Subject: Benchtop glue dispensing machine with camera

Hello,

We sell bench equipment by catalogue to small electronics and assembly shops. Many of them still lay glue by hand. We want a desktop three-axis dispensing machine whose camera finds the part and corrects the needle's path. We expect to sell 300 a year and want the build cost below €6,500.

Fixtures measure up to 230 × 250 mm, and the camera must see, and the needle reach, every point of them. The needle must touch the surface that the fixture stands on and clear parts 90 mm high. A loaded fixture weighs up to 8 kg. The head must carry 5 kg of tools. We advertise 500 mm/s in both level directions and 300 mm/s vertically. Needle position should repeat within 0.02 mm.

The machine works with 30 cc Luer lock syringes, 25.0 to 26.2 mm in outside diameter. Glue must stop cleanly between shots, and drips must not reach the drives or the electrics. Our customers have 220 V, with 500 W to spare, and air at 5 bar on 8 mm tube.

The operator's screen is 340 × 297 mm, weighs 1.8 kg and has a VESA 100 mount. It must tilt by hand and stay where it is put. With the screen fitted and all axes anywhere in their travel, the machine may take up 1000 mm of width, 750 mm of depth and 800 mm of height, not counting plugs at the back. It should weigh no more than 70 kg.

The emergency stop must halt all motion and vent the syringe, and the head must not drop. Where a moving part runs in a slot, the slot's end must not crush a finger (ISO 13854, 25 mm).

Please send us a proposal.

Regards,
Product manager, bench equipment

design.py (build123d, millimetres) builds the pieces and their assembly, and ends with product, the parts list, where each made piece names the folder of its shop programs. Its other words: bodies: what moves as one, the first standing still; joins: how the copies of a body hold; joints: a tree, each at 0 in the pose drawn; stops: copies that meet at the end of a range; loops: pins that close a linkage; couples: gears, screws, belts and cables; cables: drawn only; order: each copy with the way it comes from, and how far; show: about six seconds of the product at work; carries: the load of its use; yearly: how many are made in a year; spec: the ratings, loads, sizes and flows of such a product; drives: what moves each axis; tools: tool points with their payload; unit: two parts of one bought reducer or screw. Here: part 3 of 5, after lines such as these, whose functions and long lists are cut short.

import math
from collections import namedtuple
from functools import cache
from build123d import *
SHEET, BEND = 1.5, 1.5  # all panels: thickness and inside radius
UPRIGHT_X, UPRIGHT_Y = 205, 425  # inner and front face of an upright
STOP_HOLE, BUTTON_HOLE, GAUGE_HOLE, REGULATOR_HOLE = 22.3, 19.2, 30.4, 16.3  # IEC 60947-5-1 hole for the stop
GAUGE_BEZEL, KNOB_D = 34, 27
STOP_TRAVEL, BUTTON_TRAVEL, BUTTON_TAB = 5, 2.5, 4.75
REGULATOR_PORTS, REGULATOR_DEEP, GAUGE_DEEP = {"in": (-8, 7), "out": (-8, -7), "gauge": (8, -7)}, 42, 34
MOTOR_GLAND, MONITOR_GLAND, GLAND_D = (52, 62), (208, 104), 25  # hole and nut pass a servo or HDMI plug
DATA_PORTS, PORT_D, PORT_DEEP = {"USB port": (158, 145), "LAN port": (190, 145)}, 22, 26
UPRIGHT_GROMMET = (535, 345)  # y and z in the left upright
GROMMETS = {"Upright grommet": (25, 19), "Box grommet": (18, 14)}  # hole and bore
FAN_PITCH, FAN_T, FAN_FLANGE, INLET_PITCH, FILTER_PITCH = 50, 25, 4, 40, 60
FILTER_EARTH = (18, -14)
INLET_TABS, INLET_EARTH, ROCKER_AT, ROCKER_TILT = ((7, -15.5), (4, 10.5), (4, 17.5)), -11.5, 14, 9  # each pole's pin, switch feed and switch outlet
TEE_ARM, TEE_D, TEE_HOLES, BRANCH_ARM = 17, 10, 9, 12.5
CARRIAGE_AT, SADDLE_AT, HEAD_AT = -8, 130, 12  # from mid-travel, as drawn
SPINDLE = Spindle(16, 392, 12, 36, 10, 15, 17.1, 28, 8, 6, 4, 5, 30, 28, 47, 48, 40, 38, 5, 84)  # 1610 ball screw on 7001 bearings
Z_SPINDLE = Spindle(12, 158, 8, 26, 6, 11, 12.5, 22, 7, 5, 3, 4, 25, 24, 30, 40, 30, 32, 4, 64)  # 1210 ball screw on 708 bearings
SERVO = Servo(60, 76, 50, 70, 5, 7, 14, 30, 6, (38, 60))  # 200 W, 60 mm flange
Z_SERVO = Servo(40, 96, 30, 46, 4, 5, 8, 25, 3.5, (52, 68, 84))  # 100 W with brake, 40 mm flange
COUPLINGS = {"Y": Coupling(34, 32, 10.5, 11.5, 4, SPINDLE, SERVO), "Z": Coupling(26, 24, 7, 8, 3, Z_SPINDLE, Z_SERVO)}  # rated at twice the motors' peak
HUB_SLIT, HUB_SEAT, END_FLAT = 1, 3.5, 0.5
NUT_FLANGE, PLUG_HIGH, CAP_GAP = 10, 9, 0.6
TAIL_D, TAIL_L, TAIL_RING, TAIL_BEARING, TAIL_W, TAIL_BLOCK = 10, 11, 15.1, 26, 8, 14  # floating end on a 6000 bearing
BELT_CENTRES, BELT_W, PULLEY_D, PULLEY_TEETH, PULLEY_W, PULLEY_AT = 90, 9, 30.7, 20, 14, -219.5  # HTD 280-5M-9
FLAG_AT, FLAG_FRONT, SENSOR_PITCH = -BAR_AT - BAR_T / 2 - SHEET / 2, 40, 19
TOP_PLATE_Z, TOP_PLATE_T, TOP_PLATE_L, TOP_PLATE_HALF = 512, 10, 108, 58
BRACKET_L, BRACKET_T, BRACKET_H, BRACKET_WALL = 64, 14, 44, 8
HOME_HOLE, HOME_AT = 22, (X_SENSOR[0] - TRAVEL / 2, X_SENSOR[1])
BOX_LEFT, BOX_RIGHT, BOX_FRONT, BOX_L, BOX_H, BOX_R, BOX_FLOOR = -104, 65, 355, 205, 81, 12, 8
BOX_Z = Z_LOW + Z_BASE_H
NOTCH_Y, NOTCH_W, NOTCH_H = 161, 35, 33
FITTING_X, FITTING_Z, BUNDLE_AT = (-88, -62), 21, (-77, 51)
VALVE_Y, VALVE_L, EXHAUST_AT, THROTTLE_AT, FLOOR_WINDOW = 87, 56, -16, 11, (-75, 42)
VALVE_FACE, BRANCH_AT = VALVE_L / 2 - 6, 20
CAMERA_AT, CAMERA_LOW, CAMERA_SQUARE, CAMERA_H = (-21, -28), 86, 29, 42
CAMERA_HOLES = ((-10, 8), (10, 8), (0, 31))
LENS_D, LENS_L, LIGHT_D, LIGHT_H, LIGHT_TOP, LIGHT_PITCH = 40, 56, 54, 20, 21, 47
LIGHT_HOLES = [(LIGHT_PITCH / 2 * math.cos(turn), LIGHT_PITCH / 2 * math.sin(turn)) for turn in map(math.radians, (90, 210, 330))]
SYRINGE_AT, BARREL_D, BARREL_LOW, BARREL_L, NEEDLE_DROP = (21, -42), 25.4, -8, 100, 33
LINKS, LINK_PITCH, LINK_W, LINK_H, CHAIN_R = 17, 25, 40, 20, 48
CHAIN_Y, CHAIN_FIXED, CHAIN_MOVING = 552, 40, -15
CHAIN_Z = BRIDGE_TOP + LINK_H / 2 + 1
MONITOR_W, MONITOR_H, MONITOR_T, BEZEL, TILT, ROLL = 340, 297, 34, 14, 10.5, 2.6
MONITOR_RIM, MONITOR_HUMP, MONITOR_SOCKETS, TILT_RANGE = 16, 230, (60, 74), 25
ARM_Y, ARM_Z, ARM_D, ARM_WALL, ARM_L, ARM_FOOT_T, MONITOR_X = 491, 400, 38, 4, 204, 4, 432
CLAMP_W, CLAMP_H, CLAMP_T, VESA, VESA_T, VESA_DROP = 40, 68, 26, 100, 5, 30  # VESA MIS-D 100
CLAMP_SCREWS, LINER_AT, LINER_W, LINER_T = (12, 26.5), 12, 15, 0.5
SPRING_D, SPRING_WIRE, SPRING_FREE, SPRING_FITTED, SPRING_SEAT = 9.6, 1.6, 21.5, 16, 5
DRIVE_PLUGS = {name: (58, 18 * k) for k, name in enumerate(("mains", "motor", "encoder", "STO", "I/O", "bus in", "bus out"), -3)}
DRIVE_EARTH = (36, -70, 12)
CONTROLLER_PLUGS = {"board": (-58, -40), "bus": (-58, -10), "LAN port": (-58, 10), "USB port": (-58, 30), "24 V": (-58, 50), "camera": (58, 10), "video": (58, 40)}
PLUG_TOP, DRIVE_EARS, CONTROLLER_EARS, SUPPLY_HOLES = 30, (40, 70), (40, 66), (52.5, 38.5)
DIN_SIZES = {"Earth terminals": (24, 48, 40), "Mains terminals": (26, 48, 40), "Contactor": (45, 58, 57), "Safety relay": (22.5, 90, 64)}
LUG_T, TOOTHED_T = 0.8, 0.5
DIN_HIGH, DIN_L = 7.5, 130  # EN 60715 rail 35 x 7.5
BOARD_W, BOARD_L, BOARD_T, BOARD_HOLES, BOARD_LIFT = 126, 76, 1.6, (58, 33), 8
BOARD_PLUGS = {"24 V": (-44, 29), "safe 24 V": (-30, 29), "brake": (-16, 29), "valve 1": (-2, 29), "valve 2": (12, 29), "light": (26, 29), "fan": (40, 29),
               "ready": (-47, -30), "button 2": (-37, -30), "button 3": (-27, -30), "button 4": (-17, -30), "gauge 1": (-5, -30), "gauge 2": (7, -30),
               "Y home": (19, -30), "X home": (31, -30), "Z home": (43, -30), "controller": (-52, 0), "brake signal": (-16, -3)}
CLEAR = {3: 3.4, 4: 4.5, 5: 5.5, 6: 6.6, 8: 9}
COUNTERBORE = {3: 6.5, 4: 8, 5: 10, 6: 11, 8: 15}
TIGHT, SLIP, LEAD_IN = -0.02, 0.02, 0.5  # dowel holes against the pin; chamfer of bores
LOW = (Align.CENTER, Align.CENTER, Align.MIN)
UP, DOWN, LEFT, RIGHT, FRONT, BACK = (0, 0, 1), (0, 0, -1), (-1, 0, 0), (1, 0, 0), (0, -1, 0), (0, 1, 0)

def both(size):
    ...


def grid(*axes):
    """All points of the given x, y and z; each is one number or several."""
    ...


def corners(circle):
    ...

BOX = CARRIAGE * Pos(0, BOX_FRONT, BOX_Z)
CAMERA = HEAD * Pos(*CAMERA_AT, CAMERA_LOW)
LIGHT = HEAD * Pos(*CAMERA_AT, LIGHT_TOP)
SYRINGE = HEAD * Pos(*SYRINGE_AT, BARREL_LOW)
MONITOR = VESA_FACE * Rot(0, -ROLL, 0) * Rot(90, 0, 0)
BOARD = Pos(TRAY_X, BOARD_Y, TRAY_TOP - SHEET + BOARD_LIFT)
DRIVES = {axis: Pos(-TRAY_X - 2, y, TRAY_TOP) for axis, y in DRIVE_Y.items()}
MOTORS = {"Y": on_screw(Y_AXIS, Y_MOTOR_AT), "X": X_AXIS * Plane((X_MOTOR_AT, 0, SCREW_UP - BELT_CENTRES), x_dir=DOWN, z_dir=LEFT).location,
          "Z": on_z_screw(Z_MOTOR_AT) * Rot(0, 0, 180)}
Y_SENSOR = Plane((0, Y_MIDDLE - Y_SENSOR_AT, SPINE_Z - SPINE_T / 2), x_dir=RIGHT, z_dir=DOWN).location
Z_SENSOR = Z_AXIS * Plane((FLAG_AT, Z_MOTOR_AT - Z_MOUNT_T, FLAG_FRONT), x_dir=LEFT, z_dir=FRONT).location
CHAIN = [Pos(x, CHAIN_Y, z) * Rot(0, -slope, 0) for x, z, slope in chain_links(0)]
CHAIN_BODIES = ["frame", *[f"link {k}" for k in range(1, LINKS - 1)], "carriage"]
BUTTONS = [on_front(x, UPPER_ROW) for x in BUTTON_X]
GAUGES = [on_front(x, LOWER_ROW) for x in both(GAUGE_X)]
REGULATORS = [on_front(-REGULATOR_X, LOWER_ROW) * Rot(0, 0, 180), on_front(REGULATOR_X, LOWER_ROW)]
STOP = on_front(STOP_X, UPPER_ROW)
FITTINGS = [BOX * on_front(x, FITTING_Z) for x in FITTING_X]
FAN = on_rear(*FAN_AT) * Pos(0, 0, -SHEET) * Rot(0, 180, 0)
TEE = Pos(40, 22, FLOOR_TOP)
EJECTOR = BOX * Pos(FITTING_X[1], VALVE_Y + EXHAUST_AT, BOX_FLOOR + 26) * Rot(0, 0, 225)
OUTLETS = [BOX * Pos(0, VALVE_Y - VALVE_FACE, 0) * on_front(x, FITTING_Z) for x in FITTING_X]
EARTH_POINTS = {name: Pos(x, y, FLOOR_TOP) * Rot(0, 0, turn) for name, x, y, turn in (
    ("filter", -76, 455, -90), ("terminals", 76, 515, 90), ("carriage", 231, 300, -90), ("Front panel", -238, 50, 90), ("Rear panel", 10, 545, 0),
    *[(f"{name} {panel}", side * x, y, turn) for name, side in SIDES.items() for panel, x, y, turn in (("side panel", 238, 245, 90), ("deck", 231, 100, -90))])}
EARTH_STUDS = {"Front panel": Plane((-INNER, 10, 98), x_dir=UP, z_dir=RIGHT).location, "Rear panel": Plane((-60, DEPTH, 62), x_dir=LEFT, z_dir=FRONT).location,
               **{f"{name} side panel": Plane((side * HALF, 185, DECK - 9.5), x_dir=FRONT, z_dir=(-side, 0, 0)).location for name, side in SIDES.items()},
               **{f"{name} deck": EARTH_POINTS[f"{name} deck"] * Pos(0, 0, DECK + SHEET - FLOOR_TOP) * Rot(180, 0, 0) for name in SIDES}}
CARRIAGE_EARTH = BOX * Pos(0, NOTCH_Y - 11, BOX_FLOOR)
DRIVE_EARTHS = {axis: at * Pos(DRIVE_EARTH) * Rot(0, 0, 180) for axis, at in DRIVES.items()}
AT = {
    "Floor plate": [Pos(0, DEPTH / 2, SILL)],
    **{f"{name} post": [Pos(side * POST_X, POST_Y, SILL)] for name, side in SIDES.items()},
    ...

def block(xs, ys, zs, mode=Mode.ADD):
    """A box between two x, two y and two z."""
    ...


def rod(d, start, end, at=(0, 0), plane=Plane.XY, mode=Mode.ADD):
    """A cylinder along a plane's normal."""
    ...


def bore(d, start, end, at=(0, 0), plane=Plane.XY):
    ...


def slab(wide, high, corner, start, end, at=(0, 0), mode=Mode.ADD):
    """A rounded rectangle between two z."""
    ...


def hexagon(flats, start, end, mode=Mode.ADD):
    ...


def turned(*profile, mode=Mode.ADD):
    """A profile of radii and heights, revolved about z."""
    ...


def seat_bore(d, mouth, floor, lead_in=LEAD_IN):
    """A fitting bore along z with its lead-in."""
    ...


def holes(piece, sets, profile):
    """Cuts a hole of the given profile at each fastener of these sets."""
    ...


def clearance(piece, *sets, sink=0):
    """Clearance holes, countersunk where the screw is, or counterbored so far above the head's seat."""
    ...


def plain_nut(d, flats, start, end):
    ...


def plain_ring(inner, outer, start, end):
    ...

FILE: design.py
def make_z_bearing_inner():
    return plain_ring(Z_SPINDLE.journal, Z_SPINDLE.ring, 0, Z_SPINDLE.bearing_w)


def make_z_bearing_outer():
    return plain_ring(Z_SPINDLE.ring + 0.6, Z_SPINDLE.bearing, 0, Z_SPINDLE.bearing_w)


def make_floating_bearing_inner():
    return plain_ring(TAIL_D, TAIL_RING, 0, TAIL_W)


def make_floating_bearing_outer():
    return plain_ring(TAIL_RING + 0.6, TAIL_BEARING, 0, TAIL_W)


def make_circlip():
    with BuildPart() as ring:
        rod(12.5, 0, 1, (0, 0.4))
        block(both(4.2), (-7.2, -3), (0, 1))
        bore(9.6, 0, 1)
        block(both(1.2), (-8, 0), (0, 1), Mode.SUBTRACT)
        with Locations(*grid(both(2.7), -5.9, 0)):
            Hole(0.7)
    return ring.part


def make_lock_nut():
    return plain_nut(SPINDLE.journal, 19, -8, 0)


def make_z_lock_nut():
    return plain_nut(Z_SPINDLE.journal, 14, -6, 0)


ENCODER_L, BRAKE_L = 20, 16


def servo_case(servo, start, end):
    """A length of the motor's body behind the flange, relieved for the screws, with the sockets that stand on it."""
    slab(servo.square, servo.square, 4, -end, -start)
    with Locations(*grid(both(servo.square / 2), both(servo.square / 2), -end)):
        reach = servo.square / 2 - corners(servo.circle)[1] + servo.screw + 0.5
        Box(2 * reach, 2 * reach, end - max(start, servo.flange), align=LOW, mode=Mode.SUBTRACT)
    for plug in servo.plugs:
        if start < plug < end:
            block(both(8), (0, servo.square / 2 + PLUG_HIGH), (-plug - 4, -plug + 4))


def servo_stator(servo, length):
    with BuildPart() as stator:
        servo_case(servo, 0, length)
        turned((0, 0), (servo.pilot / 2, 0), (servo.pilot / 2, 2.5), (servo.pilot / 2 - LEAD_IN, 3), (0, 3))
        with PolarLocations(servo.circle / 2, 4, 45):
            Hole(CLEAR[servo.screw] / 2)
        bore(servo.shaft + 0.1, -length, 3)
        bore(servo.square / 2 + 1, 8 - length, -12)
    return stator.part


def servo_rotor(servo, length):
    with BuildPart() as rotor:
        rod(servo.shaft, 8 - servo.length, servo.shaft_l)
        chamfer(rotor.edges().sort_by(Axis.Z)[-1], LEAD_IN)
        rod(servo.square / 2, 8.1 - length, -12.1)
        block(both(servo.shaft), (servo.flat, servo.shaft), (8, servo.shaft_l), Mode.SUBTRACT)
    return rotor.part


def servo_encoder(servo):
    with BuildPart() as encoder:
        servo_case(servo, servo.length - ENCODER_L, servo.length)
        bore(servo.shaft + 1, 7 - servo.length, 0)
    return encoder.part


def make_servo_stator():
    return servo_stator(SERVO, SERVO.length - ENCODER_L)


def make_servo_rotor():
    return servo_rotor(SERVO, SERVO.length - ENCODER_L)


def make_servo_encoder():
    return servo_encoder(SERVO)


def make_z_servo_stator():
    return servo_stator(Z_SERVO, Z_SERVO.length - ENCODER_L - BRAKE_L)


def make_z_servo_rotor():
    return servo_rotor(Z_SERVO, Z_SERVO.length - ENCODER_L - BRAKE_L)


def make_z_servo_brake():
    with BuildPart() as brake:
        servo_case(Z_SERVO, Z_SERVO.length - ENCODER_L - BRAKE_L, Z_SERVO.length - ENCODER_L)
        bore(Z_SERVO.shaft + 0.2, -Z_SERVO.length, 0)
    return brake.part


def make_z_servo_encoder():
    return servo_encoder(Z_SERVO)


def coupling(axis):
    name, size = f"{axis} coupling", COUPLINGS[axis]
    r, end = size.d / 2, size.length / 2
    with BuildPart() as hubs:
        rod(size.d, -end, end)
        turned((r - 2, -1.5), (size.d, -1.5), (size.d, 1.5), (r - 2, 1.5), mode=Mode.SUBTRACT)  # the disc pack
        seat_bore(size.spindle.end + SLIP, end, 0)
        seat_bore(size.servo.shaft + SLIP, -end, 0.5)
        for side in both(1):
            block((0, r), both(HUB_SLIT / 2), (side * 1.5, side * end), Mode.SUBTRACT)
            for d, floor in ((COUNTERBORE[3], -HUB_SEAT), (CLEAR[3], 0), (3, r)):
                bore(d, -r, floor, (size.clamp, side * size.hub), Plane.XZ)
        holes(name, [name], lambda fix: ((fix.d / 2, 5), (fix.d / 2, -fix.length)))
    return hubs.part


def make_y_coupling():
    return coupling("Y")


def make_z_coupling():
    return coupling("Z")


def pulley(name, shaft):
    with BuildPart() as wheel:
        with BuildSketch():
            Circle(PULLEY_D / 2)
            with PolarLocations(PULLEY_D / 2 - 0.6, PULLEY_TEETH):
                Circle(1.55, mode=Mode.SUBTRACT)
        extrude(amount=PULLEY_W / 2, both=True)
        for side in both(1):
            rod(PULLEY_D + 5, side * (PULLEY_W / 2 - 1.5), side * PULLEY_W / 2)
        bore(shaft + 0.02, *both(PULLEY_W / 2))
        holes(name, [name.lower()], lambda fix: ((fix.d / 2, 5), (fix.d / 2, -fix.length)))
    return wheel.part


def make_screw_pulley():
    return pulley("Screw pulley", SPINDLE.end)


def make_motor_pulley():
    return pulley("Motor pulley", SERVO.shaft)


def make_timing_belt():  # drawn without its teeth
    with BuildPart() as belt:
        with BuildSketch():
            with Locations((0, -BELT_CENTRES / 2)):
                SlotCenterToCenter(BELT_CENTRES, PULLEY_D + 3.4, rotation=90)
                SlotCenterToCenter(BELT_CENTRES, PULLEY_D, rotation=90, mode=Mode.SUBTRACT)
        extrude(amount=BELT_W / 2, both=True)
    return belt.part


def make_slot_sensor():
    with BuildPart() as sensor:
        block(both(12.5), both(3.5), (0, 3))
        block(both(6.5), both(3.5), (0, 15.5))
        block(both(2.5), both(3.5), (5, 15.5), Mode.SUBTRACT)
        block(both(5), (3.5, 9), (0, 5))  # socket
        with GridLocations(SENSOR_PITCH, 0, 2, 1):
            Hole(1.7)
    return sensor.part


def make_x_home_sensor():
    with BuildPart() as sensor:
        turned((0, -BRACKET_T - TOP_PLATE_T), (6, -BRACKET_T - TOP_PLATE_T), (6, 16), (4, 19), (3, 28), (0, 28))
    return sensor.part


def make_sensor_nut():
    return plain_nut(12, 15, 0, 2.5)


def make_home_plug():
    r, barb = HOME_HOLE / 2, -SHEET - 0.6
    with BuildPart() as plug:
        turned((0, 1.2), (r + 1, 1.2), (r + 2, 0.4), (r + 2, 0), (r - 0.05, 0), (r - 0.05, -SHEET), (r + 0.3, barb), (r - 0.5, -4.5), (r - 1, -4.5), (r - 0.7, 0), (0, 0))
        with Locations((0, 0, -4.5)):
            with PolarLocations(r, 6):  # slots between its fingers
                Box(4, 4, 4.5, align=LOW, mode=Mode.SUBTRACT)
    return plug.part


def link_cheeks(outer, inner):
    """A link's outer cheeks, with their eyes at its origin, and its inner ones, with their pins one pitch on."""
    for side in both(1):
        skin = side * LINK_W / 2
        block((LINK_PITCH / 2 - 2, LINK_PITCH / 2 + 2), (skin - side * 4.2, skin), both(LINK_H / 2))
        if outer:
            block((0, LINK_PITCH / 2), (skin - side * 2, skin), both(LINK_H / 2))
            rod(LINK_H, side * 2 - skin, -skin, plane=Plane.XZ)
            bore(6.2, side * 2 - skin, -skin, plane=Plane.XZ)
        if inner:
            block((LINK_PITCH / 2, LINK_PITCH), (skin - side * 4.2, skin - side * 2.2), both(LINK_H / 2))
            rod(LINK_H, side * 4.2 - skin, side * 2.2 - skin, (LINK_PITCH, 0), Plane.XZ)
            rod(6, side * 3 - skin, -skin, (LINK_PITCH, 0), Plane.XZ)


def make_chain_link():
    with BuildPart() as link:
        link_cheeks(True, True)
        for side in both(1):
            block((LINK_PITCH / 2 - 7, LINK_PITCH / 2 + 7), both(LINK_W / 2 - 4.4), (side * (LINK_H / 2 - 2), side * LINK_H / 2))
            block((LINK_PITCH / 2 - 2, LINK_PITCH / 2 + 7), both(LINK_W / 2 - 3), (side * (LINK_H / 2 - 2), side * LINK_H / 2))
    return link.part


def chain_end(name, screws, moving):
    with BuildPart() as end:
        link_cheeks(moving, not moving)
        floor = (-LINK_H / 2 - 1, 2 - LINK_H / 2)
        block((7, LINK_PITCH + 1) if moving else (-1, LINK_PITCH - 7), both(LINK_W / 2 - 4.4), floor)
        block((LINK_PITCH / 2 - 2, LINK_PITCH / 2 + 2), both(LINK_W / 2), floor)
        clearance(name, screws)
    return end.part


def make_chain_fixed_end():
    return chain_end("Chain fixed end", "chain fixed", False)


def make_chain_moving_end():
    return chain_end("Chain moving end", "chain moving", True)


# ================================================================ Panel controls: the panel's face is z = 0
def make_stop_guard():
    with BuildPart() as guard:
        turned((STOP_HOLE / 2, 0), (20, 0), (23, 4), (25, 40), (23, 40), (21, 5), (19, 2), (STOP_HOLE / 2, 2))
        with BuildSketch(Plane.XZ) as gap:  # room for finger and thumb
            Polygon((-8, 24), (8, 24), (22, 44), (-22, 44), align=None)
            fillet(gap.vertices().group_by(Axis.Y)[0], 8)
        extrude(amount=30, both=True, mode=Mode.SUBTRACT)
    return guard.part


def make_stop_body():
    with BuildPart() as body:
        turned((0, -13), (11, -13), (11, 2), (14.7, 2), (14.7, 12), (13.7, 13), (9.1, 13), (9.1, 6), (0, 6))
    return body.part


def make_stop_head():
    with BuildPart() as head:
        rod(30, 20, 34)
        fillet(head.edges().sort_by(Axis.Z)[-1], 7)
        rod(18.1, 11, 20)
    return head.part


def make_stop_nut():
    return plain_ring(22, 29, -SHEET - 6, -SHEET)


def make_stop_contacts():
    with BuildPart() as contacts:
        slab(29.5, 29.5, 2, -19, -13)
        for side in both(1):
            block((side * 0.2, side * 10), both(19), (-47, -19))
        with Locations(*grid(both(5), both(14), -47)):  # terminal screws
            Cylinder(3.25, 3, align=LOW, mode=Mode.SUBTRACT)
            Cylinder(2.75, 3, align=LOW)
    return contacts.part


def make_button_body():
    with BuildPart() as body:
        turned((0, -30), (8.5, -30), (8.5, -16), (9.5, -16), (9.5, 0), (11, 0), (11, 1.2), (10.2, 2), (7.3, 2), (7.3, -3), (0, -3))
        with Locations(*grid((-BUTTON_TAB, 0, BUTTON_TAB), 0, -37)):
            Box(0.5, 2.8, 7, align=LOW)
    return body.part


def make_button_cap():
    with BuildPart() as cap:
        rod(14.5, -0.5, 2.3)
        chamfer(cap.edges().sort_by(Axis.Z)[-1], 0.3)
    return cap.part


def make_button_nut():
    return plain_nut(19, 22, -SHEET - 3, -SHEET)


def make_gauge_case():
    with BuildPart() as case:
        slab(GAUGE_BEZEL, GAUGE_BEZEL, 3, 0, 7)
        chamfer(case.edges().group_by(Axis.Z)[-1], 1)
        slab(30, 30, 1, -26, 0)
        rod(9, -GAUGE_DEEP, -26)  # push-in port
        block((-5, 5), (8, 13), (-29, -26))  # socket
        slab(23, 16, 1, 6, 7, (0, 3), Mode.SUBTRACT)
        for x in (-8, 0, 8):
            slab(6, 3, 1, 7, 7.8, (x, -10.5))  # keys
    return case.part


def make_gauge_display():
    with BuildPart() as glass:
        slab(23, 16, 1, 6, 6.8, (0, 3))
    return glass.part


def make_gauge_clip():
    with BuildPart() as clip:
        slab(GAUGE_BEZEL + 2, GAUGE_BEZEL + 2, 2, -14, -SHEET)
        slab(30, 30, 1, -14, -SHEET, mode=Mode.SUBTRACT)
    return clip.part


def make_regulator_body():
    with BuildPart() as body:
        slab(30, 30, 3, 7 - REGULATOR_DEEP, -SHEET)
        rod(16, -SHEET, 11)
        rod(8, 11, 20)
        for port in REGULATOR_PORTS.values():
            rod(9, -REGULATOR_DEEP, 7 - REGULATOR_DEEP, port)
    return body.part


def make_regulator_nut():
    return plain_nut(16, 20, 0, 5)


def make_regulator_knob():
    with BuildPart() as knob:
        rod(KNOB_D, 11, 25)
        chamfer(knob.edges().filter_by(GeomType.CIRCLE), 1.2)
        with PolarLocations(KNOB_D / 2 + 0.3, 24):
            Hole(0.7, 30)
        bore(8, 11, 20)
    return knob.part


def make_air_fitting():
    with BuildPart() as fitting:
        turned((2, -16), (6, -16), (6, 0), (6.5, 5), (6.5, 16), (5, 17), (5, 19), (6, 19), (6, 20.5), (2, 20.5))
        hexagon(17, 0, 5)
        bore(4, 0, 5)
    return fitting.part


def make_bulkhead_nut():
    return plain_nut(12, 15, 0, 2.5)

def grommet(name):
    """It is slit, so that it goes round leads that have their plugs on."""
    r, inner = [d / 2 for d in GROMMETS[name]]
    with BuildPart() as ring:
        turned((inner, -SHEET - 2), (r + 2.5, -SHEET - 2), (r + 2.5, -SHEET), (r, -SHEET), (r, 0), (r + 2.5, 0), (r + 2.5, 2), (inner, 2))
        fillet(ring.edges().filter_by(GeomType.CIRCLE).group_by(SortBy.RADIUS)[-1], 0.8)
        fillet(ring.edges().filter_by(GeomType.CIRCLE).filter_by(lambda edge: abs(edge.radius - inner) < 0.01), 0.4)
        block(both(0.15), (-2 * r, 0), both(r), Mode.SUBTRACT)
    return ring.part


def make_upright_grommet():
    return grommet("Upright grommet")


def make_box_grommet():
    return grommet("Box grommet")


# ================================================================ Electrics and pneumatics
def make_cable_gland():  # its two halves and their slit insert close round the leads; it is drawn in one
    with BuildPart() as gland:
        turned((0, -9), (GLAND_D / 2, -9), (GLAND_D / 2, 18), (10, 22), (0, 22))
        hexagon(30, 0, 4)
        hexagon(30, 8, 18)
        bore(13, -9, 22)
    return gland.part


def make_gland_nut():
    return plain_nut(GLAND_D, 30, -SHEET - 5, -SHEET)


def port_body():
    turned((0, -PORT_DEEP), (9.5, -PORT_DEEP), (9.5, -12), (PORT_D / 2, -12), (PORT_D / 2, 0), (14.5, 0), (14.5, 2), (13.5, 3), (0, 3))


def make_usb_port():
    with BuildPart() as coupler:
        port_body()
        for y in both(4.2):
            block(both(6.25), (y - 2.55, y + 2.55), (-6, 3), Mode.SUBTRACT)  # USB type A
            block(both(5.5), (y + 0.2, y + 2), (-6, 2.5))
    return coupler.part


def make_lan_port():
    with BuildPart() as coupler:
        port_body()
        block(both(5.95), (-2.5, 4.4), (-11, 3), Mode.SUBTRACT)  # RJ45, IEC 60603-7
        block(both(3.1), (-5.5, 0), (-11, 3), Mode.SUBTRACT)
    return coupler.part


def make_port_nut():
    return plain_ring(PORT_D, 28, -SHEET - 5, -SHEET)


def make_mains_inlet():
    tabs = [(side * x, y) for x, y in INLET_TABS for side in both(1)]
    with BuildPart() as inlet:
        slab(31, 51.5, 2, 0, 3)
        slab(50, 12, 5, 0, 3)
        slab(27.1, 47.1, 2.3, -24, 0)
        slab(24.6, 16.6, 3, -13.5, 3, (0, -13.5), Mode.SUBTRACT)
        with Locations(*[(x, y, -14) for x, y in (*tabs[:2], (0, INLET_EARTH))]):
            Box(2, 4, 15.5, align=LOW)
        with Locations(*[(x, y, -32) for x, y in (*tabs, (0, INLET_EARTH))]):
            Box(0.8, 4.8, 8, align=LOW)
        slab(23, 7, 1, 3, 3.5, (0, 0.3))  # fuse drawer
        block(both(9.6), (ROCKER_AT - 6.5, ROCKER_AT + 6.5), (-6, 3), Mode.SUBTRACT)
        clearance("Mains inlet", "inlet")
    return inlet.part


def make_mains_rocker():
    with BuildPart() as rocker:
        with BuildSketch(Plane.XZ):
            Polygon((-8.2, -3), (8.2, -3), (8.8, 3.2), (0, 1.8), (-8.8, 3.2), align=None)
        extrude(amount=6.3, both=True)
    return rocker.part


def make_mains_filter():
    with BuildPart() as can:
        slab(FILTER_PITCH + 10, 14, 4, 0, 3)
        slab(48, 44, 3, 0, 28)
        with GridLocations(FILTER_PITCH, 0, 2, 1):
            Hole(1.5)
        with Locations(*grid(both(14), 12, 28)):
            Box(12, 8, 4, align=LOW)
        with Locations(*grid(both(FILTER_EARTH[0]), FILTER_EARTH[1], 28)):  # earth tabs of the can
            Box(6.3, 0.8, 6, align=LOW)
    return can.part


def make_fan_frame():
    with BuildPart() as frame:
        for z in (0, FAN_T - FAN_FLANGE):
            slab(60, 60, 4, z, z + FAN_FLANGE)
        rod(59.6, 0, FAN_T)
        bore(57, 0, FAN_T)
        rod(31, 0, 3)
        rod(8, 3, 20)
        with PolarLocations(22, 3, 90):
            Box(15, 4, 3, align=LOW)
        with GridLocations(FAN_PITCH, FAN_PITCH, 2, 2):
            Hole(2.15)
    return frame.part


def make_fan_rotor():
    with BuildPart() as rotor:
        rod(31, 4, 24)
        with Locations((0, 0, 14)):
            with PolarLocations(20, 7):
                Box(14, 18, 1, rotation=(50, 0, 0))
        bore(8.1, 4, 20)
    return rotor.part


def make_air_filter():
    with BuildPart() as unit:
        block(both(15), both(13), (0, 32))
        rod(12, -14, 0)  # bulkhead outlet
        bore(4, -14, -2)
        rod(14, 32, 46)  # inlet for 8 mm tube
        bore(8, 34, 46)
        rod(26, 13, 58, (0, 17), Plane.XZ)  # bowl
        rod(8, 58, 66, (0, 17), Plane.XZ)  # drain
        rod(18, -25, -13, (0, 17), Plane.XZ)  # shut-off knob
    return unit.part


def make_earth_lug():
    with BuildPart() as lug:
        rod(8.5, 0, LUG_T)
        block((-10, 0), both(2), (0, LUG_T))
        rod(4.6, -18, -8, (0, 2.4), Plane.YZ)
        bore(4.3, 0, LUG_T)
    return lug.part


def sockets(plugs):
    with Locations(*[(x, y, PLUG_TOP - 18) for x, y in plugs.values()]):
        Box(13, 16, 18, align=LOW)


def make_servo_drive():
    with BuildPart() as drive:
        block((-46, 46), both(75), (0, 2))
        block((-46, 52), both(64), (0, 40))
        with Locations(*grid(-54, 0, [6.3 * k for k in range(7)])):
            Box(16, 128, 2, align=LOW)  # heat sink
        sockets(DRIVE_PLUGS)
        with Locations(DRIVE_EARTH[:2]):  # earth boss of the chassis
            Box(12, 10, DRIVE_EARTH[2], align=LOW)
            Hole(2)
        with Locations(*[(side * DRIVE_EARS[0], side * DRIVE_EARS[1]) for side in both(1)]):
            Hole(2.25)
    return drive.part


def make_controller():
    with BuildPart() as case:
        block(both(48), both(72), (0, 2))
        block(both(52), both(60), (0, 38))
        with Locations(*grid([8 * k for k in range(-6, 7)], 0, 38)):
            Box(2.5, 120, 8, align=LOW)  # heat sink
        sockets(CONTROLLER_PLUGS)
        with GridLocations(2 * CONTROLLER_EARS[0], 2 * CONTROLLER_EARS[1], 2, 2):
            Hole(2.25)
    return case.part


def make_power_supply():
    with BuildPart() as supply:
        Box(129, 97, 30, align=LOW)
        block((47.5, 64.5), both(48.5), (8, 30), Mode.SUBTRACT)
        block((50, 62), both(34), (8, 18))  # terminals
        with Locations(*grid(both(SUPPLY_HOLES[0]), both(SUPPLY_HOLES[1]), 0)):
            Hole(1.5, 3)
        with Locations(*grid([10 * k - 8.5 for k in range(-4, 5)], both(21), 29)):
            Box(4, 34, 1, align=LOW, mode=Mode.SUBTRACT)  # vents
    return supply.part


def make_din_rail():
    side = [(13.5, 0), (13.5, DIN_HIGH - 1), (17.5, DIN_HIGH - 1), (17.5, DIN_HIGH), (12.5, DIN_HIGH), (12.5, 1)]
    with BuildPart() as strip:
        with BuildSketch(Plane.YZ):
            Polygon(*side, *[(-y, z) for y, z in reversed(side)], align=None)
        extrude(amount=DIN_L / 2, both=True)
        clearance("DIN rail", "DIN rail")
    return strip.part


def rail_device(name):
    wide, long, high = DIN_SIZES[name]
    with BuildPart() as device:
        block(both(wide / 2), both(long / 2), (-4, high - 12))  # the terminals stand on these shoulders
        block(both(wide / 2), both(long / 2 - 13), (0, high))
        block(both(wide / 2), both(17.5), (-1, 0), Mode.SUBTRACT)
        block(both(wide / 2), both(16), (-4, 0), Mode.SUBTRACT)
    return device.part


def make_earth_terminals():
    return rail_device("Earth terminals")


def make_mains_terminals():
    return rail_device("Mains terminals")


def make_contactor():
    return rail_device("Contactor")


def make_safety_relay():
    return rail_device("Safety relay")


def make_solenoid_valve():
    port = (0, FITTING_Z - BOX_FLOOR)
    with BuildPart() as valve:
        block(both(7.5), both(VALVE_FACE), (0, 26))
        block((0, 15.5), both(20), (0, 3))
        block(both(7.5), (0, VALVE_FACE), (26, 34))  # coil
        rod(9, -VALVE_L / 2, 0, port, Plane.XZ)  # push-in inlet
        bore(4, -VALVE_L / 2, -16, port, Plane.XZ)
        bore(5, VALVE_FACE - 6, VALVE_FACE, port, Plane.XZ)  # outlet, M5
        bore(5, 20, 26, (0, EXHAUST_AT))  # exhaust, M5
        clearance("Solenoid valve", "valves")
    return valve.part


def make_vacuum_ejector():
    with BuildPart() as ejector:
        rod(5, -5, 0)
        hexagon(10, 0, 16)
        rod(8, 16, 26)  # silencer
        rod(8, 0, THROTTLE_AT + 9, (0, 13), Plane.YZ)  # push-in port
        rod(7, 13, 28, (THROTTLE_AT, 0))  # needle valve
        block((THROTTLE_AT - 4, THROTTLE_AT + 4), both(0.5), (26.5, 28), Mode.SUBTRACT)
    return ejector.part


def make_air_tee():
    with BuildPart() as tee:
        slab(2 * TEE_HOLES + 8, TEE_HOLES + 4, 3, 0, 3, (0, TEE_HOLES / 2 + 2))
        block(both(TEE_HOLES), both(2), (0, 3))
        for d, mode in ((TEE_D - 0.5, Mode.ADD), (4, Mode.SUBTRACT)):
            rod(d, *both(TEE_ARM), (0, TEE_D / 2), Plane.YZ, mode)
            rod(d, -TEE_ARM, 0, (0, TEE_D / 2), Plane.XZ, mode)
        clearance("Air tee", "base tee")
    return tee.part


def stud_fitting(length):
    rod(5, -4, 0)  # M5
    hexagon(TEE_D, 0, 5)
    rod(TEE_D - 0.5, 5, length)
    bore(2.5, -4, length)
    bore(4, length - 11, length)


def make_valve_fitting():
    with BuildPart() as fitting:
        stud_fitting(16)
    return fitting.part


def make_branch_tee():
    with BuildPart() as tee:
        stud_fitting(BRANCH_AT + BRANCH_ARM)
        rod(TEE_D - 2, -BRANCH_ARM, -2.5, (0, BRANCH_AT), Plane.XZ)
        bore(4, -BRANCH_ARM, -2.5, (0, BRANCH_AT), Plane.XZ)
        bore(2, -2.5, 0, (0, BRANCH_AT), Plane.XZ)
    return tee.part


def make_edge_trim():
    with BuildPart() as trim:
        slab(NOTCH_W + 8, 2 * NOTCH_H + 8, 7, -1, SHEET + 1)
        block(both(NOTCH_W), both(2 * NOTCH_H), (0, SHEET), Mode.SUBTRACT)
        slab(NOTCH_W, 2 * NOTCH_H, 3, 0, SHEET)
        slab(NOTCH_W - 2, 2 * NOTCH_H - 2, 2, -1, SHEET + 1, mode=Mode.SUBTRACT)
        split(bisect_by=Plane.ZX.offset(BOX_FLOOR + 1))
    return trim.part


# ================================================================ Camera, syringe and monitor
def make_camera():
    with BuildPart() as camera:
        slab(CAMERA_SQUARE, CAMERA_SQUARE, 2, 0, CAMERA_H)
        bore(25.4, 0, 5)  # C-mount, 1-32 UN
        bore(12, 5, 17.5)
        rod(12, CAMERA_H, CAMERA_H + 8)  # M12 socket
        for at in CAMERA_HOLES:
            bore(3, -CAMERA_SQUARE / 2, 5 - CAMERA_SQUARE / 2, at, Plane.XZ)
    return camera.part


def make_camera_plug():
    with BuildPart() as plug:
        turned((6, 1), (8, 1), (8, 8), (6.5, 9), (6.5, 12), (7.5, 13), (7.5, 31), (6, 34), (0, 34), (0, 8), (6, 8))
    return plug.part


def make_lens():
    r = LENS_D / 2
    with BuildPart() as lens:
        turned((0, 4), (12.7, 4), (12.7, 0), (14, 0), (14, -12), (r - 1, -12), (r, -13), (r, -23), (r - 1, -23), (r - 1, -25), (r, -25), (r, -41),
               (r - 1.5, -41), (r - 1.5, -46), (r - 0.5, -46), (r - 0.5, -LENS_L), (15, -LENS_L), (13, 4 - LENS_L), (0, 4 - LENS_L))
    return lens.part


def make_lens_screw():
    with BuildPart() as screw:
        turned((0, 0), (1.5, 0), (1.5, 2), (2.5, 2), (2.5, 7), (0, 7))
    return screw.part


def make_ring_light():
    with BuildPart() as light:
        turned((14, 0), (LIGHT_D / 2, 0), (LIGHT_D / 2, -LIGHT_H), (LIGHT_D / 2 - 2, -LIGHT_H), (14, -12))
        with Locations(*LIGHT_HOLES):
            Hole(1.5, 8)
    return light.part


def make_syringe_barrel():
    r = BARREL_D / 2
    with BuildPart() as barrel:
        slab(42, 27, 8, BARREL_L, BARREL_L + 2)  # ears for the cap
        turned((0, -11), (5.5, -11), (5.5, 0), (r - 3, 0), (r, 3), (r, BARREL_L), (0, BARREL_L))
        turned((0, -11), (3, -11), (3, -5), (1, -5), (1, 1), (r - 1.4, 5), (r - 1.4, BARREL_L + 2), (0, BARREL_L + 2), mode=Mode.SUBTRACT)  # Luer lock
    return barrel.part


def make_syringe_piston():
    r = BARREL_D / 2 - 1.4
    with BuildPart() as piston:
        turned((0, 62), (r, 66), (r, 78), (r - 1, 78), (r - 1, 67), (0, 63.5))
    return piston.part


def make_syringe_cap():
    top = BARREL_L + 2
    with BuildPart() as cap:
        slab(48, 20, 5, top - 7, top + 7)
        fillet(cap.edges().group_by(Axis.Z)[-1], 3)
        block(both(21), both(14), (top - 2, top), Mode.SUBTRACT)  # its hooks turn in under the barrel's ears
        block(both(16), both(14), (top - 7, top), Mode.SUBTRACT)
        for side in both(1):  # core holes in its ends
            bore(4, side * 16, side * 24, (0, top + 2.8), Plane.YZ)
        rod(BARREL_D - 2.8, top - 10, top)
        turned((0, top), (12, top), (12, top + 6), (5, top + 9), (4, top + 20), (0, top + 20))
        bore(2.5, top - 10, top + 20)
    return cap.part


def make_needle():
    with BuildPart() as needle:
        turned((1, -5), (3, -5), (3, -14), (1.5, -21), (0.65, -21), (0.65, -NEEDLE_DROP), (0.4, -NEEDLE_DROP), (0.4, -20), (1, -14))
    return needle.part


def make_monitor_case():
    with BuildPart() as case:
        slab(MONITOR_W, MONITOR_H, 9, MONITOR_T - MONITOR_RIM, MONITOR_T)
        fillet(case.edges().group_by(Axis.Z)[-1], 2)
        with BuildSketch():
            RectangleRounded(MONITOR_HUMP, 190, 15)
        with BuildSketch(Plane.XY.offset(MONITOR_T - MONITOR_RIM)):
            RectangleRounded(MONITOR_HUMP, 250, 15)
        loft()
        with BuildSketch(Plane.XY.offset(MONITOR_T - 2)):  # the keys' chin
            with Locations((0, -MONITOR_H / 2)):
                Ellipse(26, 5)
        extrude(amount=-12)
        block(both(MONITOR_W / 2 - BEZEL), both(MONITOR_H / 2 - BEZEL), (MONITOR_T - 5, MONITOR_T), Mode.SUBTRACT)
        with Locations(*grid(-MONITOR_HUMP / 2, MONITOR_SOCKETS, 9)):  # video and supply sockets
            Box(6, 12, 10)
        with GridLocations(VESA, VESA, 2, 2):
            Hole(2, 8)
    return case.part


def make_tube_plug():
    r = ARM_D / 2 - ARM_WALL
    with BuildPart() as plug:
        turned((0, 2.5), (r - 3, 2.5), (r - 3, -13), (r - 1.5, -13), (r - 1.5, 0), (ARM_D / 2, 0), (ARM_D / 2, 2), (r, 4), (0, 4))
        for z in (-3, -7, -11):  # barbed ribs, which the tube bends back
            turned((r - 2, z), (r + 0.3, z), (r + 0.3, z - 0.5), (r - 2, z - 1.5))
    return plug.part


def make_tilt_liner():
    with BuildPart() as liner:
        rod(ARM_D + 2 * LINER_T, *both(LINER_W / 2), plane=Plane.YZ)
        bore(ARM_D, *both(LINER_W / 2), plane=Plane.YZ)
        split(bisect_by=Plane.ZX.offset(2))
    return liner.part


def make_tilt_spring():  # its coils are drawn as a tube
    return plain_ring(SPRING_D - 2 * SPRING_WIRE, SPRING_D, 0, SPRING_FITTED)


def make_monitor_screen():
    with BuildPart() as screen:
        block(both(MONITOR_W / 2 - BEZEL - 1), both(MONITOR_H / 2 - BEZEL - 1), (MONITOR_T - 5, MONITOR_T - 3))
    return screen.part


# ================================================================ Harness and air lines
def spot(frame, *point):
    return (frame * Pos(*point)).position


def via(body, point, way):
    return [body, [round(v, 2) for v in Vector(point)], [round(v, 3) for v in Vector(way).normalized()]]


def run(body, d, *points):
    """A lead along straight runs, bent to a little over three diameters at each corner."""
    points = [Vector(p) for p in points]
    out = [via(body, points[0], points[1] - points[0])]
    for a, b, c in zip(points, points[1:], points[2:]):
        into, away = (b - a).normalized(), (c - b).normalized()
        back = 3.3 * d * math.tan(math.radians(into.get_angle(away)) / 2)
        out += [via(body, b - into * back, into), via(body, b + away * back, away)] if back > 0.3 else []
    return out + [via(body, points[-1], points[-1] - points[-2])]


def over(point, z):
    return Vector(point.X, point.Y, z)


def hop(a, b, z):
    """Up from one terminal, level, and down to the other."""
    return [a, over(a, z), over(b, z), b]


def under_bed(y, right_z, left_z, rise=0):
    """From the right bay into the left one, under the Y bed and its gutters."""
    return [(LANE_X, y, right_z), (LANE_X, y, LANE_Z + rise), (-LANE_X, y, LANE_Z + rise), (-LANE_X, y, left_z)]


def cross(right, left, y, right_z, left_z):
    """Up from a terminal in the right bay, under the bed, and down to one in the left."""
    return [right, over(right, right_z), *under_bed(y, right_z, left_z), over(left, left_z), left]


def beside(points, shift):
    """A run parallel to the given one."""
    points = [Vector(p) for p in points]
    out = [points[0] + Vector(shift)]
    for a, b, c in zip(points, points[1:], points[2:] + [points[-1] * 2 - points[-2]]):
        way = (b - a).normalized()
        mitre = way + (c - b).normalized()
        out.append(out[-1] + way * ((b - out[-1]).dot(mitre) / way.dot(mitre)))
    return out


def drive(axis, plug, pin=0):
    return spot(DRIVES[axis], *DRIVE_PLUGS[plug], PLUG_TOP) + (0, 4 * pin, 0)


def controller(plug):
    return spot(AT["Controller"][0], *CONTROLLER_PLUGS[plug], PLUG_TOP)


def board(plug):
    return spot(BOARD, *BOARD_PLUGS[plug], BOARD_T)


def supply(terminal):
    return spot(AT["Power supply"][0], 56, 9.5 * terminal, 18)


def terminal(device, x, end, row=0):
    _, long, high = DIN_SIZES[device]
    return spot(AT[device][0], x, end * (long / 2 - 6 + 3 * row), high - 12)


def motor_plug(axis, k):
    servo = Z_SERVO if axis == "Z" else SERVO
    return spot(MOTORS[axis], 0, servo.square / 2 + PLUG_HIGH, -servo.plugs[k])


def port(k, name):
    return spot(REGULATORS[k], *REGULATOR_PORTS[name], -REGULATOR_DEEP)


def valve(k, y, z):
    return spot(AT["Solenoid valve"][k], 0, y, z)


def tee(x, y, out=-8):
    """A point on the axis of one of the tee's arms, so far outside its mouth."""
    return spot(TEE, x * (TEE_ARM + out), y * (TEE_ARM + out), TEE_D / 2)


def from_lug(at, straight=9):
    return [spot(at, -18 - x, 0, 2.4) for x in (0, straight)]


def from_pad(at, straight=9):
    return from_lug(at * Pos(0, 0, TOOTHED_T), straight)


def at_y(point, y):
    return Vector(point.X, y, point.Z)


LANE_X, LANE_Z, FRONT_RISE, DUCT_X, DUCT_Y = 75, 58, 10, 222.4, 544
TRUNK = [(CHAIN_FIXED - 2, CHAIN_Y, CHAIN_Z), (5, CHAIN_Y, CHAIN_Z), (5, CHAIN_Y, 455), (90, CHAIN_Y, 455), (150, DUCT_Y, 455),
         (DUCT_X, DUCT_Y, 455), (DUCT_X, DUCT_Y, 143), (DUCT_X, 400, 143)]
BLACK, GREY, VIOLET, BROWN, BLUE_WIRE, EARTH, RED = "black rubber", "grey plastic", "#7a4fa0 plastic", "brown plastic", "blue plastic", "green plastic", "#c0281e plastic"
YELLOW, AIR, CLEAR_TUBE = "#e8c020 plastic", "#3aa0e0 plastic", "#e4e8ec plastic"
LEADS = {}


def lead(name, d, finish, *points, body="frame"):
    LEADS[name] = {"d": d, "finish": finish, "through": run(body, d, *points)}


def chain_lead(name, d, across, rise, start, tail, finish=BLACK):
    """From a terminal in the base up the right upright, along the bridge and through the drag chain to the carriage."""
    trunk = beside(TRUNK, (0, across, rise))[::-1]
    links = [via(body, spot(at, LINK_PITCH / 2, across, rise), at.x_axis.direction) for body, at in zip(CHAIN_BODIES, CHAIN)]
    LEADS[name] = {"d": d, "finish": finish, "through": run("frame", d, *start(trunk[0].Z), *trunk) + links + tail(d, across, rise)}


def from_above(point):
    return lambda z: [point, over(point, z)]


def from_z_drive(plug, y, z_left):
    return lambda z: [drive("Z", plug), over(drive("Z", plug), z_left), *under_bed(y, z, z_left)[::-1]]


def through_notch(end):
    """A loop from the chain's end into the notch of the top box, then on inside it."""
    def tail(d, across, rise):
        y, z, wall = BOX_FRONT + NOTCH_Y + across, BOX_Z + FITTING_Z + rise, CARRIAGE_AT + BOX_LEFT
        loop = [via("carriage", (wall + 42, y + 21, z - 42 - 2 * rise), (-1, -1, -0.25)), via("carriage", (wall + 13, y - 2, z - 46 - 2 * rise), (-1, -0.4, 0)),
                via("carriage", (wall - 10 - rise, y - 4, z - 23 - rise), (0, 0.15, 1))]
        return loop + run("carriage", d, (wall + 13, y, z), *end(y, z))
    return tail


def to_z_motor(k, x):
    plug = motor_plug("Z", k)
    return through_notch(lambda y, z: [(x, y, z), (x, 465, z), at_y(plug, 405), plug])


def to_valve_coil(k):
    coil = valve(k, 10, 34)
    return through_notch(lambda y, z: [(coil.X + 9, y, z), (coil.X + 9, y, coil.Z + 16), over(coil, coil.Z + 16), coil])


def to_sensor(*last):
    return lambda d, across, rise: [via("carriage", (-72 - across, 518, 606), (0.1, -1, -0.25)), *last]


ARCH = [("carriage", spot(BOX, BUNDLE_AT[0], 4, BUNDLE_AT[1]), FRONT), ("carriage", (-64, 290, 686), (0.45, -1, -0.05)), ("carriage", (-38, 228, 664), (0.35, -0.75, -0.65)),
        ("head", (-19, 201, 572), (0.03, 0.4, -1)), ("head", (-22, 252, 514), (-0.08, 0.75, -0.65)), ("head", spot(CAMERA, 0, 0, CAMERA_H + 34), DOWN)]


def to_head(shift, *last):
    """Under the top box, up through its floor and out through the spiral wrap."""
    def tail(d, across, rise):
        window = spot(BOX, FLOOR_WINDOW[0] + shift, FLOOR_WINDOW[1], 0)
        sag = [via("carriage", (-92 + shift, 505, 596), (-0.25, -1, 0)), via("carriage", (-90 + shift, 440, 607), (0.1, -1, 0.15))]
        inside = [via("carriage", window, (0, -0.3, 1)), via("carriage", window + (-1, -10, 32), (-0.05, -0.35, 1))]
        return sag + inside + [via(*point) for point in ARCH[:-1]] + list(last)
    return tail


# Mains
INLET, FILTER = AT["Mains inlet"][0], AT["Mains filter"][0]
for core, finish, side, y in (("live", BROWN, 1, 513), ("neutral", BLUE_WIRE, -1, 517)):
    (pin, feed, tab), pole = [spot(INLET, side * x, z, -31) for x, z in INLET_TABS], spot(FILTER, -14 - 4 * side, 12, 32)
    lead(f"{core} link", 2.6, finish, pin, at_y(pin, 520), at_y(feed, 520), feed)
    lead(f"inlet {core}", 2.6, finish, tab, at_y(tab, y), at_y(pole, y), pole)
FILTERED, MAINS_IN = spot(FILTER, 14, 12, 32), terminal("Mains terminals", -8, 1)
lead("filtered mains", 5, GREY, FILTERED, at_y(FILTERED, 500), *under_bed(466, 128, FILTERED.Z)[::-1], over(MAINS_IN, 128), MAINS_IN)
lead("supply mains", 5, GREY, *hop(terminal("Mains terminals", -8, -1), supply(-3), 112))
lead("contactor mains", 5, GREY, *hop(terminal("Mains terminals", 0, 1), terminal("Contactor", 0, 1), 132))
for axis, x, y, z in (("Y", -16, 360, 130), ("X", -8, 296, 136), ("Z", 0, 270, 142)):
    lead(f"{axis} drive mains", 5, GREY, *cross(terminal("Contactor", x, -1), drive(axis, "mains"), y, z, z))

# Protective earth
PE_REAR, PE_FRONT = [[terminal("Earth terminals", x, end) for x in (-9, -3, 3, 9)] for end in (1, -1)]
EARTH_TAB, CAN_TABS = spot(INLET, 0, INLET_EARTH, -31), [spot(FILTER, x, FILTER_EARTH[1], 33) for x in both(FILTER_EARTH[0])]
lead("earth", 2.6, EARTH, EARTH_TAB, at_y(EARTH_TAB, 505), (-120, 505, 102), *under_bed(505, 112, 102)[::-1], over(PE_REAR[2], 112), PE_REAR[2])
lead("filter earth", 2.6, EARTH, CAN_TABS[1], at_y(CAN_TABS[1], 498), (-90, 498, 97), *under_bed(498, 108, 88)[::-1], over(PE_REAR[1], 108), PE_REAR[1])
CAN_LUG, CAN_BEND = from_pad(EARTH_POINTS["filter"])
lead("filter bond", 2.6, EARTH, CAN_TABS[0], at_y(CAN_TABS[0], CAN_BEND.Y), over(CAN_BEND, 100), CAN_BEND, CAN_LUG)
PE_LUG, PE_BEND = from_pad(EARTH_POINTS["terminals"])
lead("terminals bond", 2.6, EARTH, PE_LUG, *hop(PE_BEND, PE_REAR[0], 104))
lead("supply earth", 2.6, EARTH, PE_FRONT[3], over(PE_FRONT[3], 104), over(at_y(PE_FRONT[3], 392), 104), over(supply(-2), 104), supply(-2))
for k, axis in enumerate("ZXY"):
    (lug, _), x = from_pad(DRIVE_EARTHS[axis]), LANE_X + 7 + 2.8 * k
    lead(f"{axis} drive earth", 2.6, EARTH, lug, (x, lug.Y, lug.Z), (x, lug.Y, 90), (x, 410, 90), (x, 430, 104), over(PE_FRONT[k], 104), PE_FRONT[k])
for panel, stud in EARTH_STUDS.items():
    slack = 60 if "deck" in panel else 9
    lead(f"{panel.lower()} bond", 2.6, EARTH, *from_lug(stud * Pos(0, 0, SHEET), slack), *reversed(from_pad(EARTH_POINTS[panel], slack)))

# 24 V and the stop circuit
lead("controller supply", 4, RED, *hop(supply(3), controller("24 V"), 104))
lead("board supply", 4, RED, *hop(supply(2), board("24 V"), 110))
lead("relay supply", 4, RED, *hop(supply(1), terminal("Safety relay", -8.5, -1, 1), 130))
lead("safe supply", 4, RED, *hop(terminal("Safety relay", -4, -1, 1), board("safe 24 V"), 130))
lead("relay ready", 2.5, GREY, *hop(terminal("Safety relay", 0, -1, 1), board("ready"), 136))
lead("contactor coil", 3, RED, *hop(terminal("Safety relay", -8.5, 1), terminal("Contactor", 12, 1), 128))
lead("contactor feedback", 2.5, YELLOW, *hop(terminal("Contactor", 18, -1), terminal("Safety relay", -3, -1, -1), 131))
lead("Y drive STO", 3.5, YELLOW, *cross(terminal("Safety relay", -8.5, -1, -1), drive("Y", "STO", 1), 412, 150.5, 100))
lead("Y drive logic", 3.5, RED, *cross(supply(-1), drive("Y", "I/O", 1), 398, 100, 105))
for first, second in ("YX", "XZ"):
    for name, plug, finish, aside, z in (("STO", "STO", YELLOW, 12, 101), ("logic", "I/O", RED, 17, 106)):
        out, into = drive(first, plug, -1), drive(second, plug, 1)
        lead(f"{second} drive {name}", 3.5, finish, out, over(out, z), over(out, z) + (-aside, -14, 0), over(into, z) + (-aside, 14, 0), over(into, z), into)
lead("brake signal", 2.5, GREY, *cross(board("brake signal"), drive("Z", "I/O", -1), 162, 98, 98))
for channel, x in ((1, -5), (2, 5)):
    for core, end, z, wall in (("feed", -1, 98 + x / 4, 235.5), ("return", 1, 159 - x / 4, 220)):
        contact, relay, y, lane = spot(STOP, x, 19 * end, -39), terminal("Safety relay", 6 + 0.4 * x, end), (36 if end < 0 else 24) - x / 4, wall + x / 4
        climb = [(lane, 370, z), (lane, 370, 155), over(relay, 155)] if end < 0 else [(lane, 390, z), over(relay, z)]
        lead(f"stop {channel} {core}", 2, YELLOW, contact, over(contact, z), *under_bed(y, z, z, FRONT_RISE)[::-1], (lane, y, z), *climb, relay)
FAN_LEAD = spot(FAN, 28, -12, FAN_T)
lead("fan", 2.5, RED, FAN_LEAD, at_y(FAN_LEAD, 522), (FAN_LEAD.X, 522, 158), over(board("fan"), 158), board("fan"))

# Signals
lead("board link", 5, GREY, *hop(controller("board"), board("controller"), 106))
lead("drive bus", 5, VIOLET, *cross(controller("bus"), drive("Z", "bus in"), 140, 108, 108))
for name, x in zip(DATA_PORTS, (174, 181)):
    back, socket = spot(AT[name][0], 0, 0, -PORT_DEEP), controller(name)
    lead(name, 5, GREY, back, at_y(back, 518), (x, 490, back.Z), (x, 410, back.Z), (x - 20, 360, 119), (x - 45, socket.Y + 8, 119), over(socket, 119), socket)
for first, second in ("ZX", "XY"):
    lead(f"bus to {second}", 5, VIOLET, *hop(drive(first, "bus out"), drive(second, "bus in"), 154))
for k, at in enumerate(BUTTONS):
    for core, finish, side in (("feed", RED, -1), ("signal", GREY, 1)):
        tab, y = spot(at, side * BUTTON_TAB, 0, -36), 48 - side
        pin = board(f"button {k + 1}") + (1.25 * side, 0, 0) if k else terminal("Safety relay", -2 - 2 * side, 1)
        way = [over(pin, tab.Z - 6 * k)] if k else [*under_bed(y, 150, tab.Z, FRONT_RISE)[::-1], (pin.X, y, 150), over(pin, 150)]
        lead(f"button {k + 1} {core}", 1.6, finish, tab, at_y(tab, y), *way, pin)
for k, at in enumerate(GAUGES):
    socket, plug = spot(at, 0, 10.5, -29), board(f"gauge {k + 1}")
    lead(f"gauge {k + 1}", 2.5, GREY, socket, at_y(socket, 44), (socket.X, 44, 104), *(under_bed(44, 104, 104, FRONT_RISE)[::-1] if socket.X < 0 else []), over(plug, 104), plug)
Y_HOME = spot(Y_SENSOR, 0, 9, 3)
lead("Y home", 2.5, BLACK, Y_HOME, at_y(Y_HOME, 32), (0, 32, 110), (0, 53, 74), (88, 53, 74), (92, 95, 83), over(board("Y home"), 83), board("Y home"))

# X and Y motors
for k, (plug, d) in enumerate((("motor", 6), ("encoder", 5))):
    shift, top = 6.4 * k - 3.2, motor_plug("Y", k)
    x, y, z, lane = MOTOR_GLAND[0], 603 + 8 * k, MOTOR_GLAND[1] - shift, 529 - 7 * k
    lead(f"Y {plug}", d, BLACK, top, over(top, 186 - 8 * k), (x, y, 186 - 8 * k), (x, y, z), (x, lane, z), (-LANE_X, lane, z), (-LANE_X, lane, 112 + 8 * k),
         over(drive("Y", plug), 112 + 8 * k), drive("Y", plug))
    low, (y, z) = motor_plug("X", k), UPRIGHT_GROMMET
    lead(f"X {plug}", d, BLACK, low, over(low, z + 26), (22 - UPRIGHT_X, y + shift, z + 3), (-DUCT_X - 1.5, y + shift, z - 2), (-DUCT_X - 1.5, y + shift, 146 - 8 * k),
         (-DUCT_X + 4, 440, 146 - 8 * k), over(drive("X", plug), 146 - 8 * k), drive("X", plug))

# Monitor
for k, (name, end, z) in enumerate((("monitor video", controller("video"), MONITOR_GLAND[1]), ("monitor supply", supply(0), 146))):
    socket, x, y, level = spot(MONITOR, -MONITOR_HUMP / 2 - 3, MONITOR_SOCKETS[k], 9), MONITOR_GLAND[0] + 3 - 6 * k, 572 + 6 * k, MONITOR_GLAND[1]
    inside = [(x, 542, level), (218, 520, z), (218, 300, z)] if k == 0 else [(x, 520, level), (140, 520, level), (115, 500, z)]
    lead(name, 5, BLACK, (250, y, 424), (222, y, 420), (216, y, 215), (x, 600, 160), (x, 600, level), *inside, over(end, z), end)
    LEADS[name]["through"][:0] = run("monitor", 5, socket, socket + (-24, 0, -1), socket + (-20, 22, 8))  # a free bight lies between the two runs

# Air in the base
AIR_IN = spot(AT["Air filter"][0], 0, 0, -6)
lead("air supply", 4, AIR, AIR_IN, at_y(AIR_IN, 526), (AIR_IN.X + 14, 526, 155), over(tee(1, 0, 58), 155), tee(1, 0, 58), tee(1, 0))
lead("regulator 1 feed", 4, AIR, tee(-1, 0), tee(-1, 0, 80), at_y(port(0, "in"), 56) + (35, 0, 0), at_y(port(0, "in"), 56), port(0, "in"))
lead("regulator 2 feed", 4, AIR, tee(0, 1), tee(0, 1, 14), at_y(port(1, "in"), 56), port(1, "in"))
for k, at in enumerate(GAUGES):
    nipple = spot(at, 0, 0, -GAUGE_DEEP)
    lead(f"gauge line {k + 1}", 4, AIR, port(k, "gauge"), at_y(port(k, "gauge"), 56), at_y(nipple, 56), nipple)

# Through the drag chain: motor leads in the inner row of the bend; camera, light and air in the outer
INLETS = [valve(k, VALVE_L / 2 - 8, FITTING_Z - BOX_FLOOR) for k in (0, 1)]
Z_HOME, X_HOME = spot(Z_SENSOR, -3, 9, 2), spot(AT["X home sensor"][0], 0, 0, 28)
chain_lead("Z motor", 6, 9.5, 2.9, from_z_drive("motor", 210, 118), to_z_motor(0, -18))
chain_lead("Z encoder", 5, 3.7, 2.9, from_z_drive("encoder", 220, 126), to_z_motor(2, -34))
chain_lead("Z brake", 3.5, -1, 2.9, from_above(board("brake")), to_z_motor(1, -44))
chain_lead("valve 1", 2.5, -8, 2.9, from_above(board("valve 1")), to_valve_coil(0))
chain_lead("valve 2", 2.5, -4.8, 2.9, from_above(board("valve 2")), to_valve_coil(1))
chain_lead("Z home", 2.5, -11.2, 2.9, from_above(board("Z home")),
           to_sensor(*run("carriage", 2.5, (-70, 425, 581), (-70, 388, 581), at_y(Z_HOME, 388), Z_HOME)))
chain_lead("camera", 5.5, 9.5, -2.9, from_above(controller("camera")), to_head(-2, via(*ARCH[-1])))
chain_lead("light", 3, 5, -2.9, from_above(board("light")),
           to_head(3.5, via("head", spot(CAMERA, 14, 6, CAMERA_H + 28), (0.25, 0.1, -1)), via("head", spot(CAMERA, 24, 8, -10), (0.08, 0, -1)),
                   via("head", spot(LIGHT, 38, 8, 2), DOWN), via("head", spot(LIGHT, 26.4, 5.6, -10), (-1, -0.2, 0))))
chain_lead("air 1", 4, -3.6, -2.9, lambda z: [port(0, "out"), at_y(port(0, "out"), 57), (-LANE_X, 57, 77), (-40, 70, LANE_Z), (LANE_X, 70, LANE_Z), (LANE_X, 70, z), (DUCT_X - 3, 330, z)],
           through_notch(lambda y, z: [(INLETS[0].X + 11, y, z), INLETS[0] + (11, 33, 0), INLETS[0] + (0, 12, 0), INLETS[0]]))
chain_lead("air 2", 4, 1, -2.9, lambda z: [port(1, "out"), at_y(port(1, "out"), 63), (port(1, "out").X - 22, 63, z), (DUCT_X - 3, 310, z)],
           through_notch(lambda y, z: [(INLETS[1].X, y, z), INLETS[1] + (0, 16, 0), INLETS[1]]))
BOND = from_pad(EARTH_POINTS["carriage"])
chain_lead("carriage bond", 2.6, -11.2, -2.9, lambda z: [*BOND, over(BOND[1], z)], through_notch(lambda y, z: [(-64, y, z + 4), *reversed(from_pad(CARRIAGE_EARTH))]), EARTH)
chain_lead("X home", 2.5, -8, -2.9, from_above(board("X home")), to_sensor(via("carriage", X_HOME + (-4, 8, 16), (0.35, -0.65, -0.65)), via("carriage", X_HOME, DOWN)))

# Top box and head
for k, mouth in enumerate((BRANCH_AT + 4, 8)):
    lead(f"valve outlet {k + 1}", 4, AIR, spot(OUTLETS[k], 0, 0, mouth), spot(FITTINGS[k], 0, 0, -8), body="carriage")
BRANCH, EJECTOR_PORT = spot(OUTLETS[0], 0, 4, BRANCH_AT), spot(EJECTOR, THROTTLE_AT + 9, 0, 13)
lead("ejector air", 4, AIR, BRANCH, over(BRANCH, EJECTOR_PORT.Z), EJECTOR_PORT, body="carriage")
LEADS["spiral wrap"] = {"d": 12, "finish": BLACK, "through": [via(*point) for point in ARCH]}  # a plastic helix round the camera and light leads, drawn as a cable
LEADS["barrel air"] = {"d": 4, "finish": CLEAR_TUBE, "through": [
    via("carriage", spot(FITTINGS[1], 0, 0, 14), FRONT), via("carriage", (-60, 295, 640), (0.5, -1, -0.3)), via("carriage", (-10, 235, 610), (0.8, -0.5, -0.35)),
    via("carriage", (40, 222, 570), (0.3, 0.3, -1)), via("head", (28, 262, 515), (-0.45, 0.4, -0.75)), via("head", spot(SYRINGE, 0, 0, BARREL_L + 65), DOWN),
    via("head", spot(SYRINGE, 0, 0, BARREL_L + 22), DOWN)]}


# ================================================================ Parts list
BLUE, WHITE = "#3d627c paint", "#eceef0 paint"
ALUMINIUM, SHEET_ALUMINIUM, STEEL, MILD_STEEL = "aluminium 6061-T6", "aluminium 5052-H32", "steel DC01", "mild steel S235"

MADE = {
    (ALUMINIUM, "aluminium"): ["Floor plate", "Left post", "Right post", "Knee", "Pedestal", "Cable tie rod", "Y cover spine", "Y bed", "X beam",
                               "Fixed block", "Bearing cap", "Floating block", "Nut housing", "Saddle", "X carriage", "Z base", "Z foot plate", "Z fixed block",
                               "Z bearing cap", "Z motor mount", "Z slider", "Z nut housing", "Box floor", "Syringe bar", "Syringe clamp", "Syringe seat"],
    (ALUMINIUM, "black anodised"): ["Table", "Saddle cheek", "Y motor mount", "X motor mount", "Y cover block", "Tool bar", "Tool plate", "Camera block",
                                              "Light holder", "Tilt saddle", "Tilt cap", "VESA plate"],
    (ALUMINIUM, "#6a6d70 anodised"): ["X top plate", "Z bracket"],
    (SHEET_ALUMINIUM, "aluminium"): ["Left gutter", "Right gutter"],
    (STEEL, BLUE): ["Left side panel", "Right side panel", "Front panel", "Rear panel", "Left upright cover", "Right upright cover", "Upright cap", "Y cover",
                    "Z cover", "Box front wall", "Box rear wall", "Box hood"],
    (STEEL, WHITE): ["Left deck", "Right deck", "Bridge front cover", "Bridge rear cover", "Chain tray"],
    (STEEL, "zinc steel"): ["Drive tray", "Control tray", "Coupling guard", "Pulley guard", "Y flag", "Z flag"],
    (MILD_STEEL, "black paint"): ["Arm foot", "Arm tube"],
    ("steel C45", "blackened steel"): ["Bearing spacer", "Z bearing spacer"],
    ("PA12", "black plastic"): ["Belt guard"],
    ("FR4", "green plastic"): ["Interface board"],
}
STANDARDS = {"Cap screw": "ISO4762", "Button screw": "ISO7380", "Bright screw": "ISO7380", "Countersunk screw": "ISO10642", "Set screw": "ISO4026",
             "Dowel": "ISO2338", "Clinch nut": "CLINCH", "Clinch standoff": "STANDOFF", "Clinch stud": "STUD", "Nyloc nut": "ISO10511", "Washer": "ISO7089"}
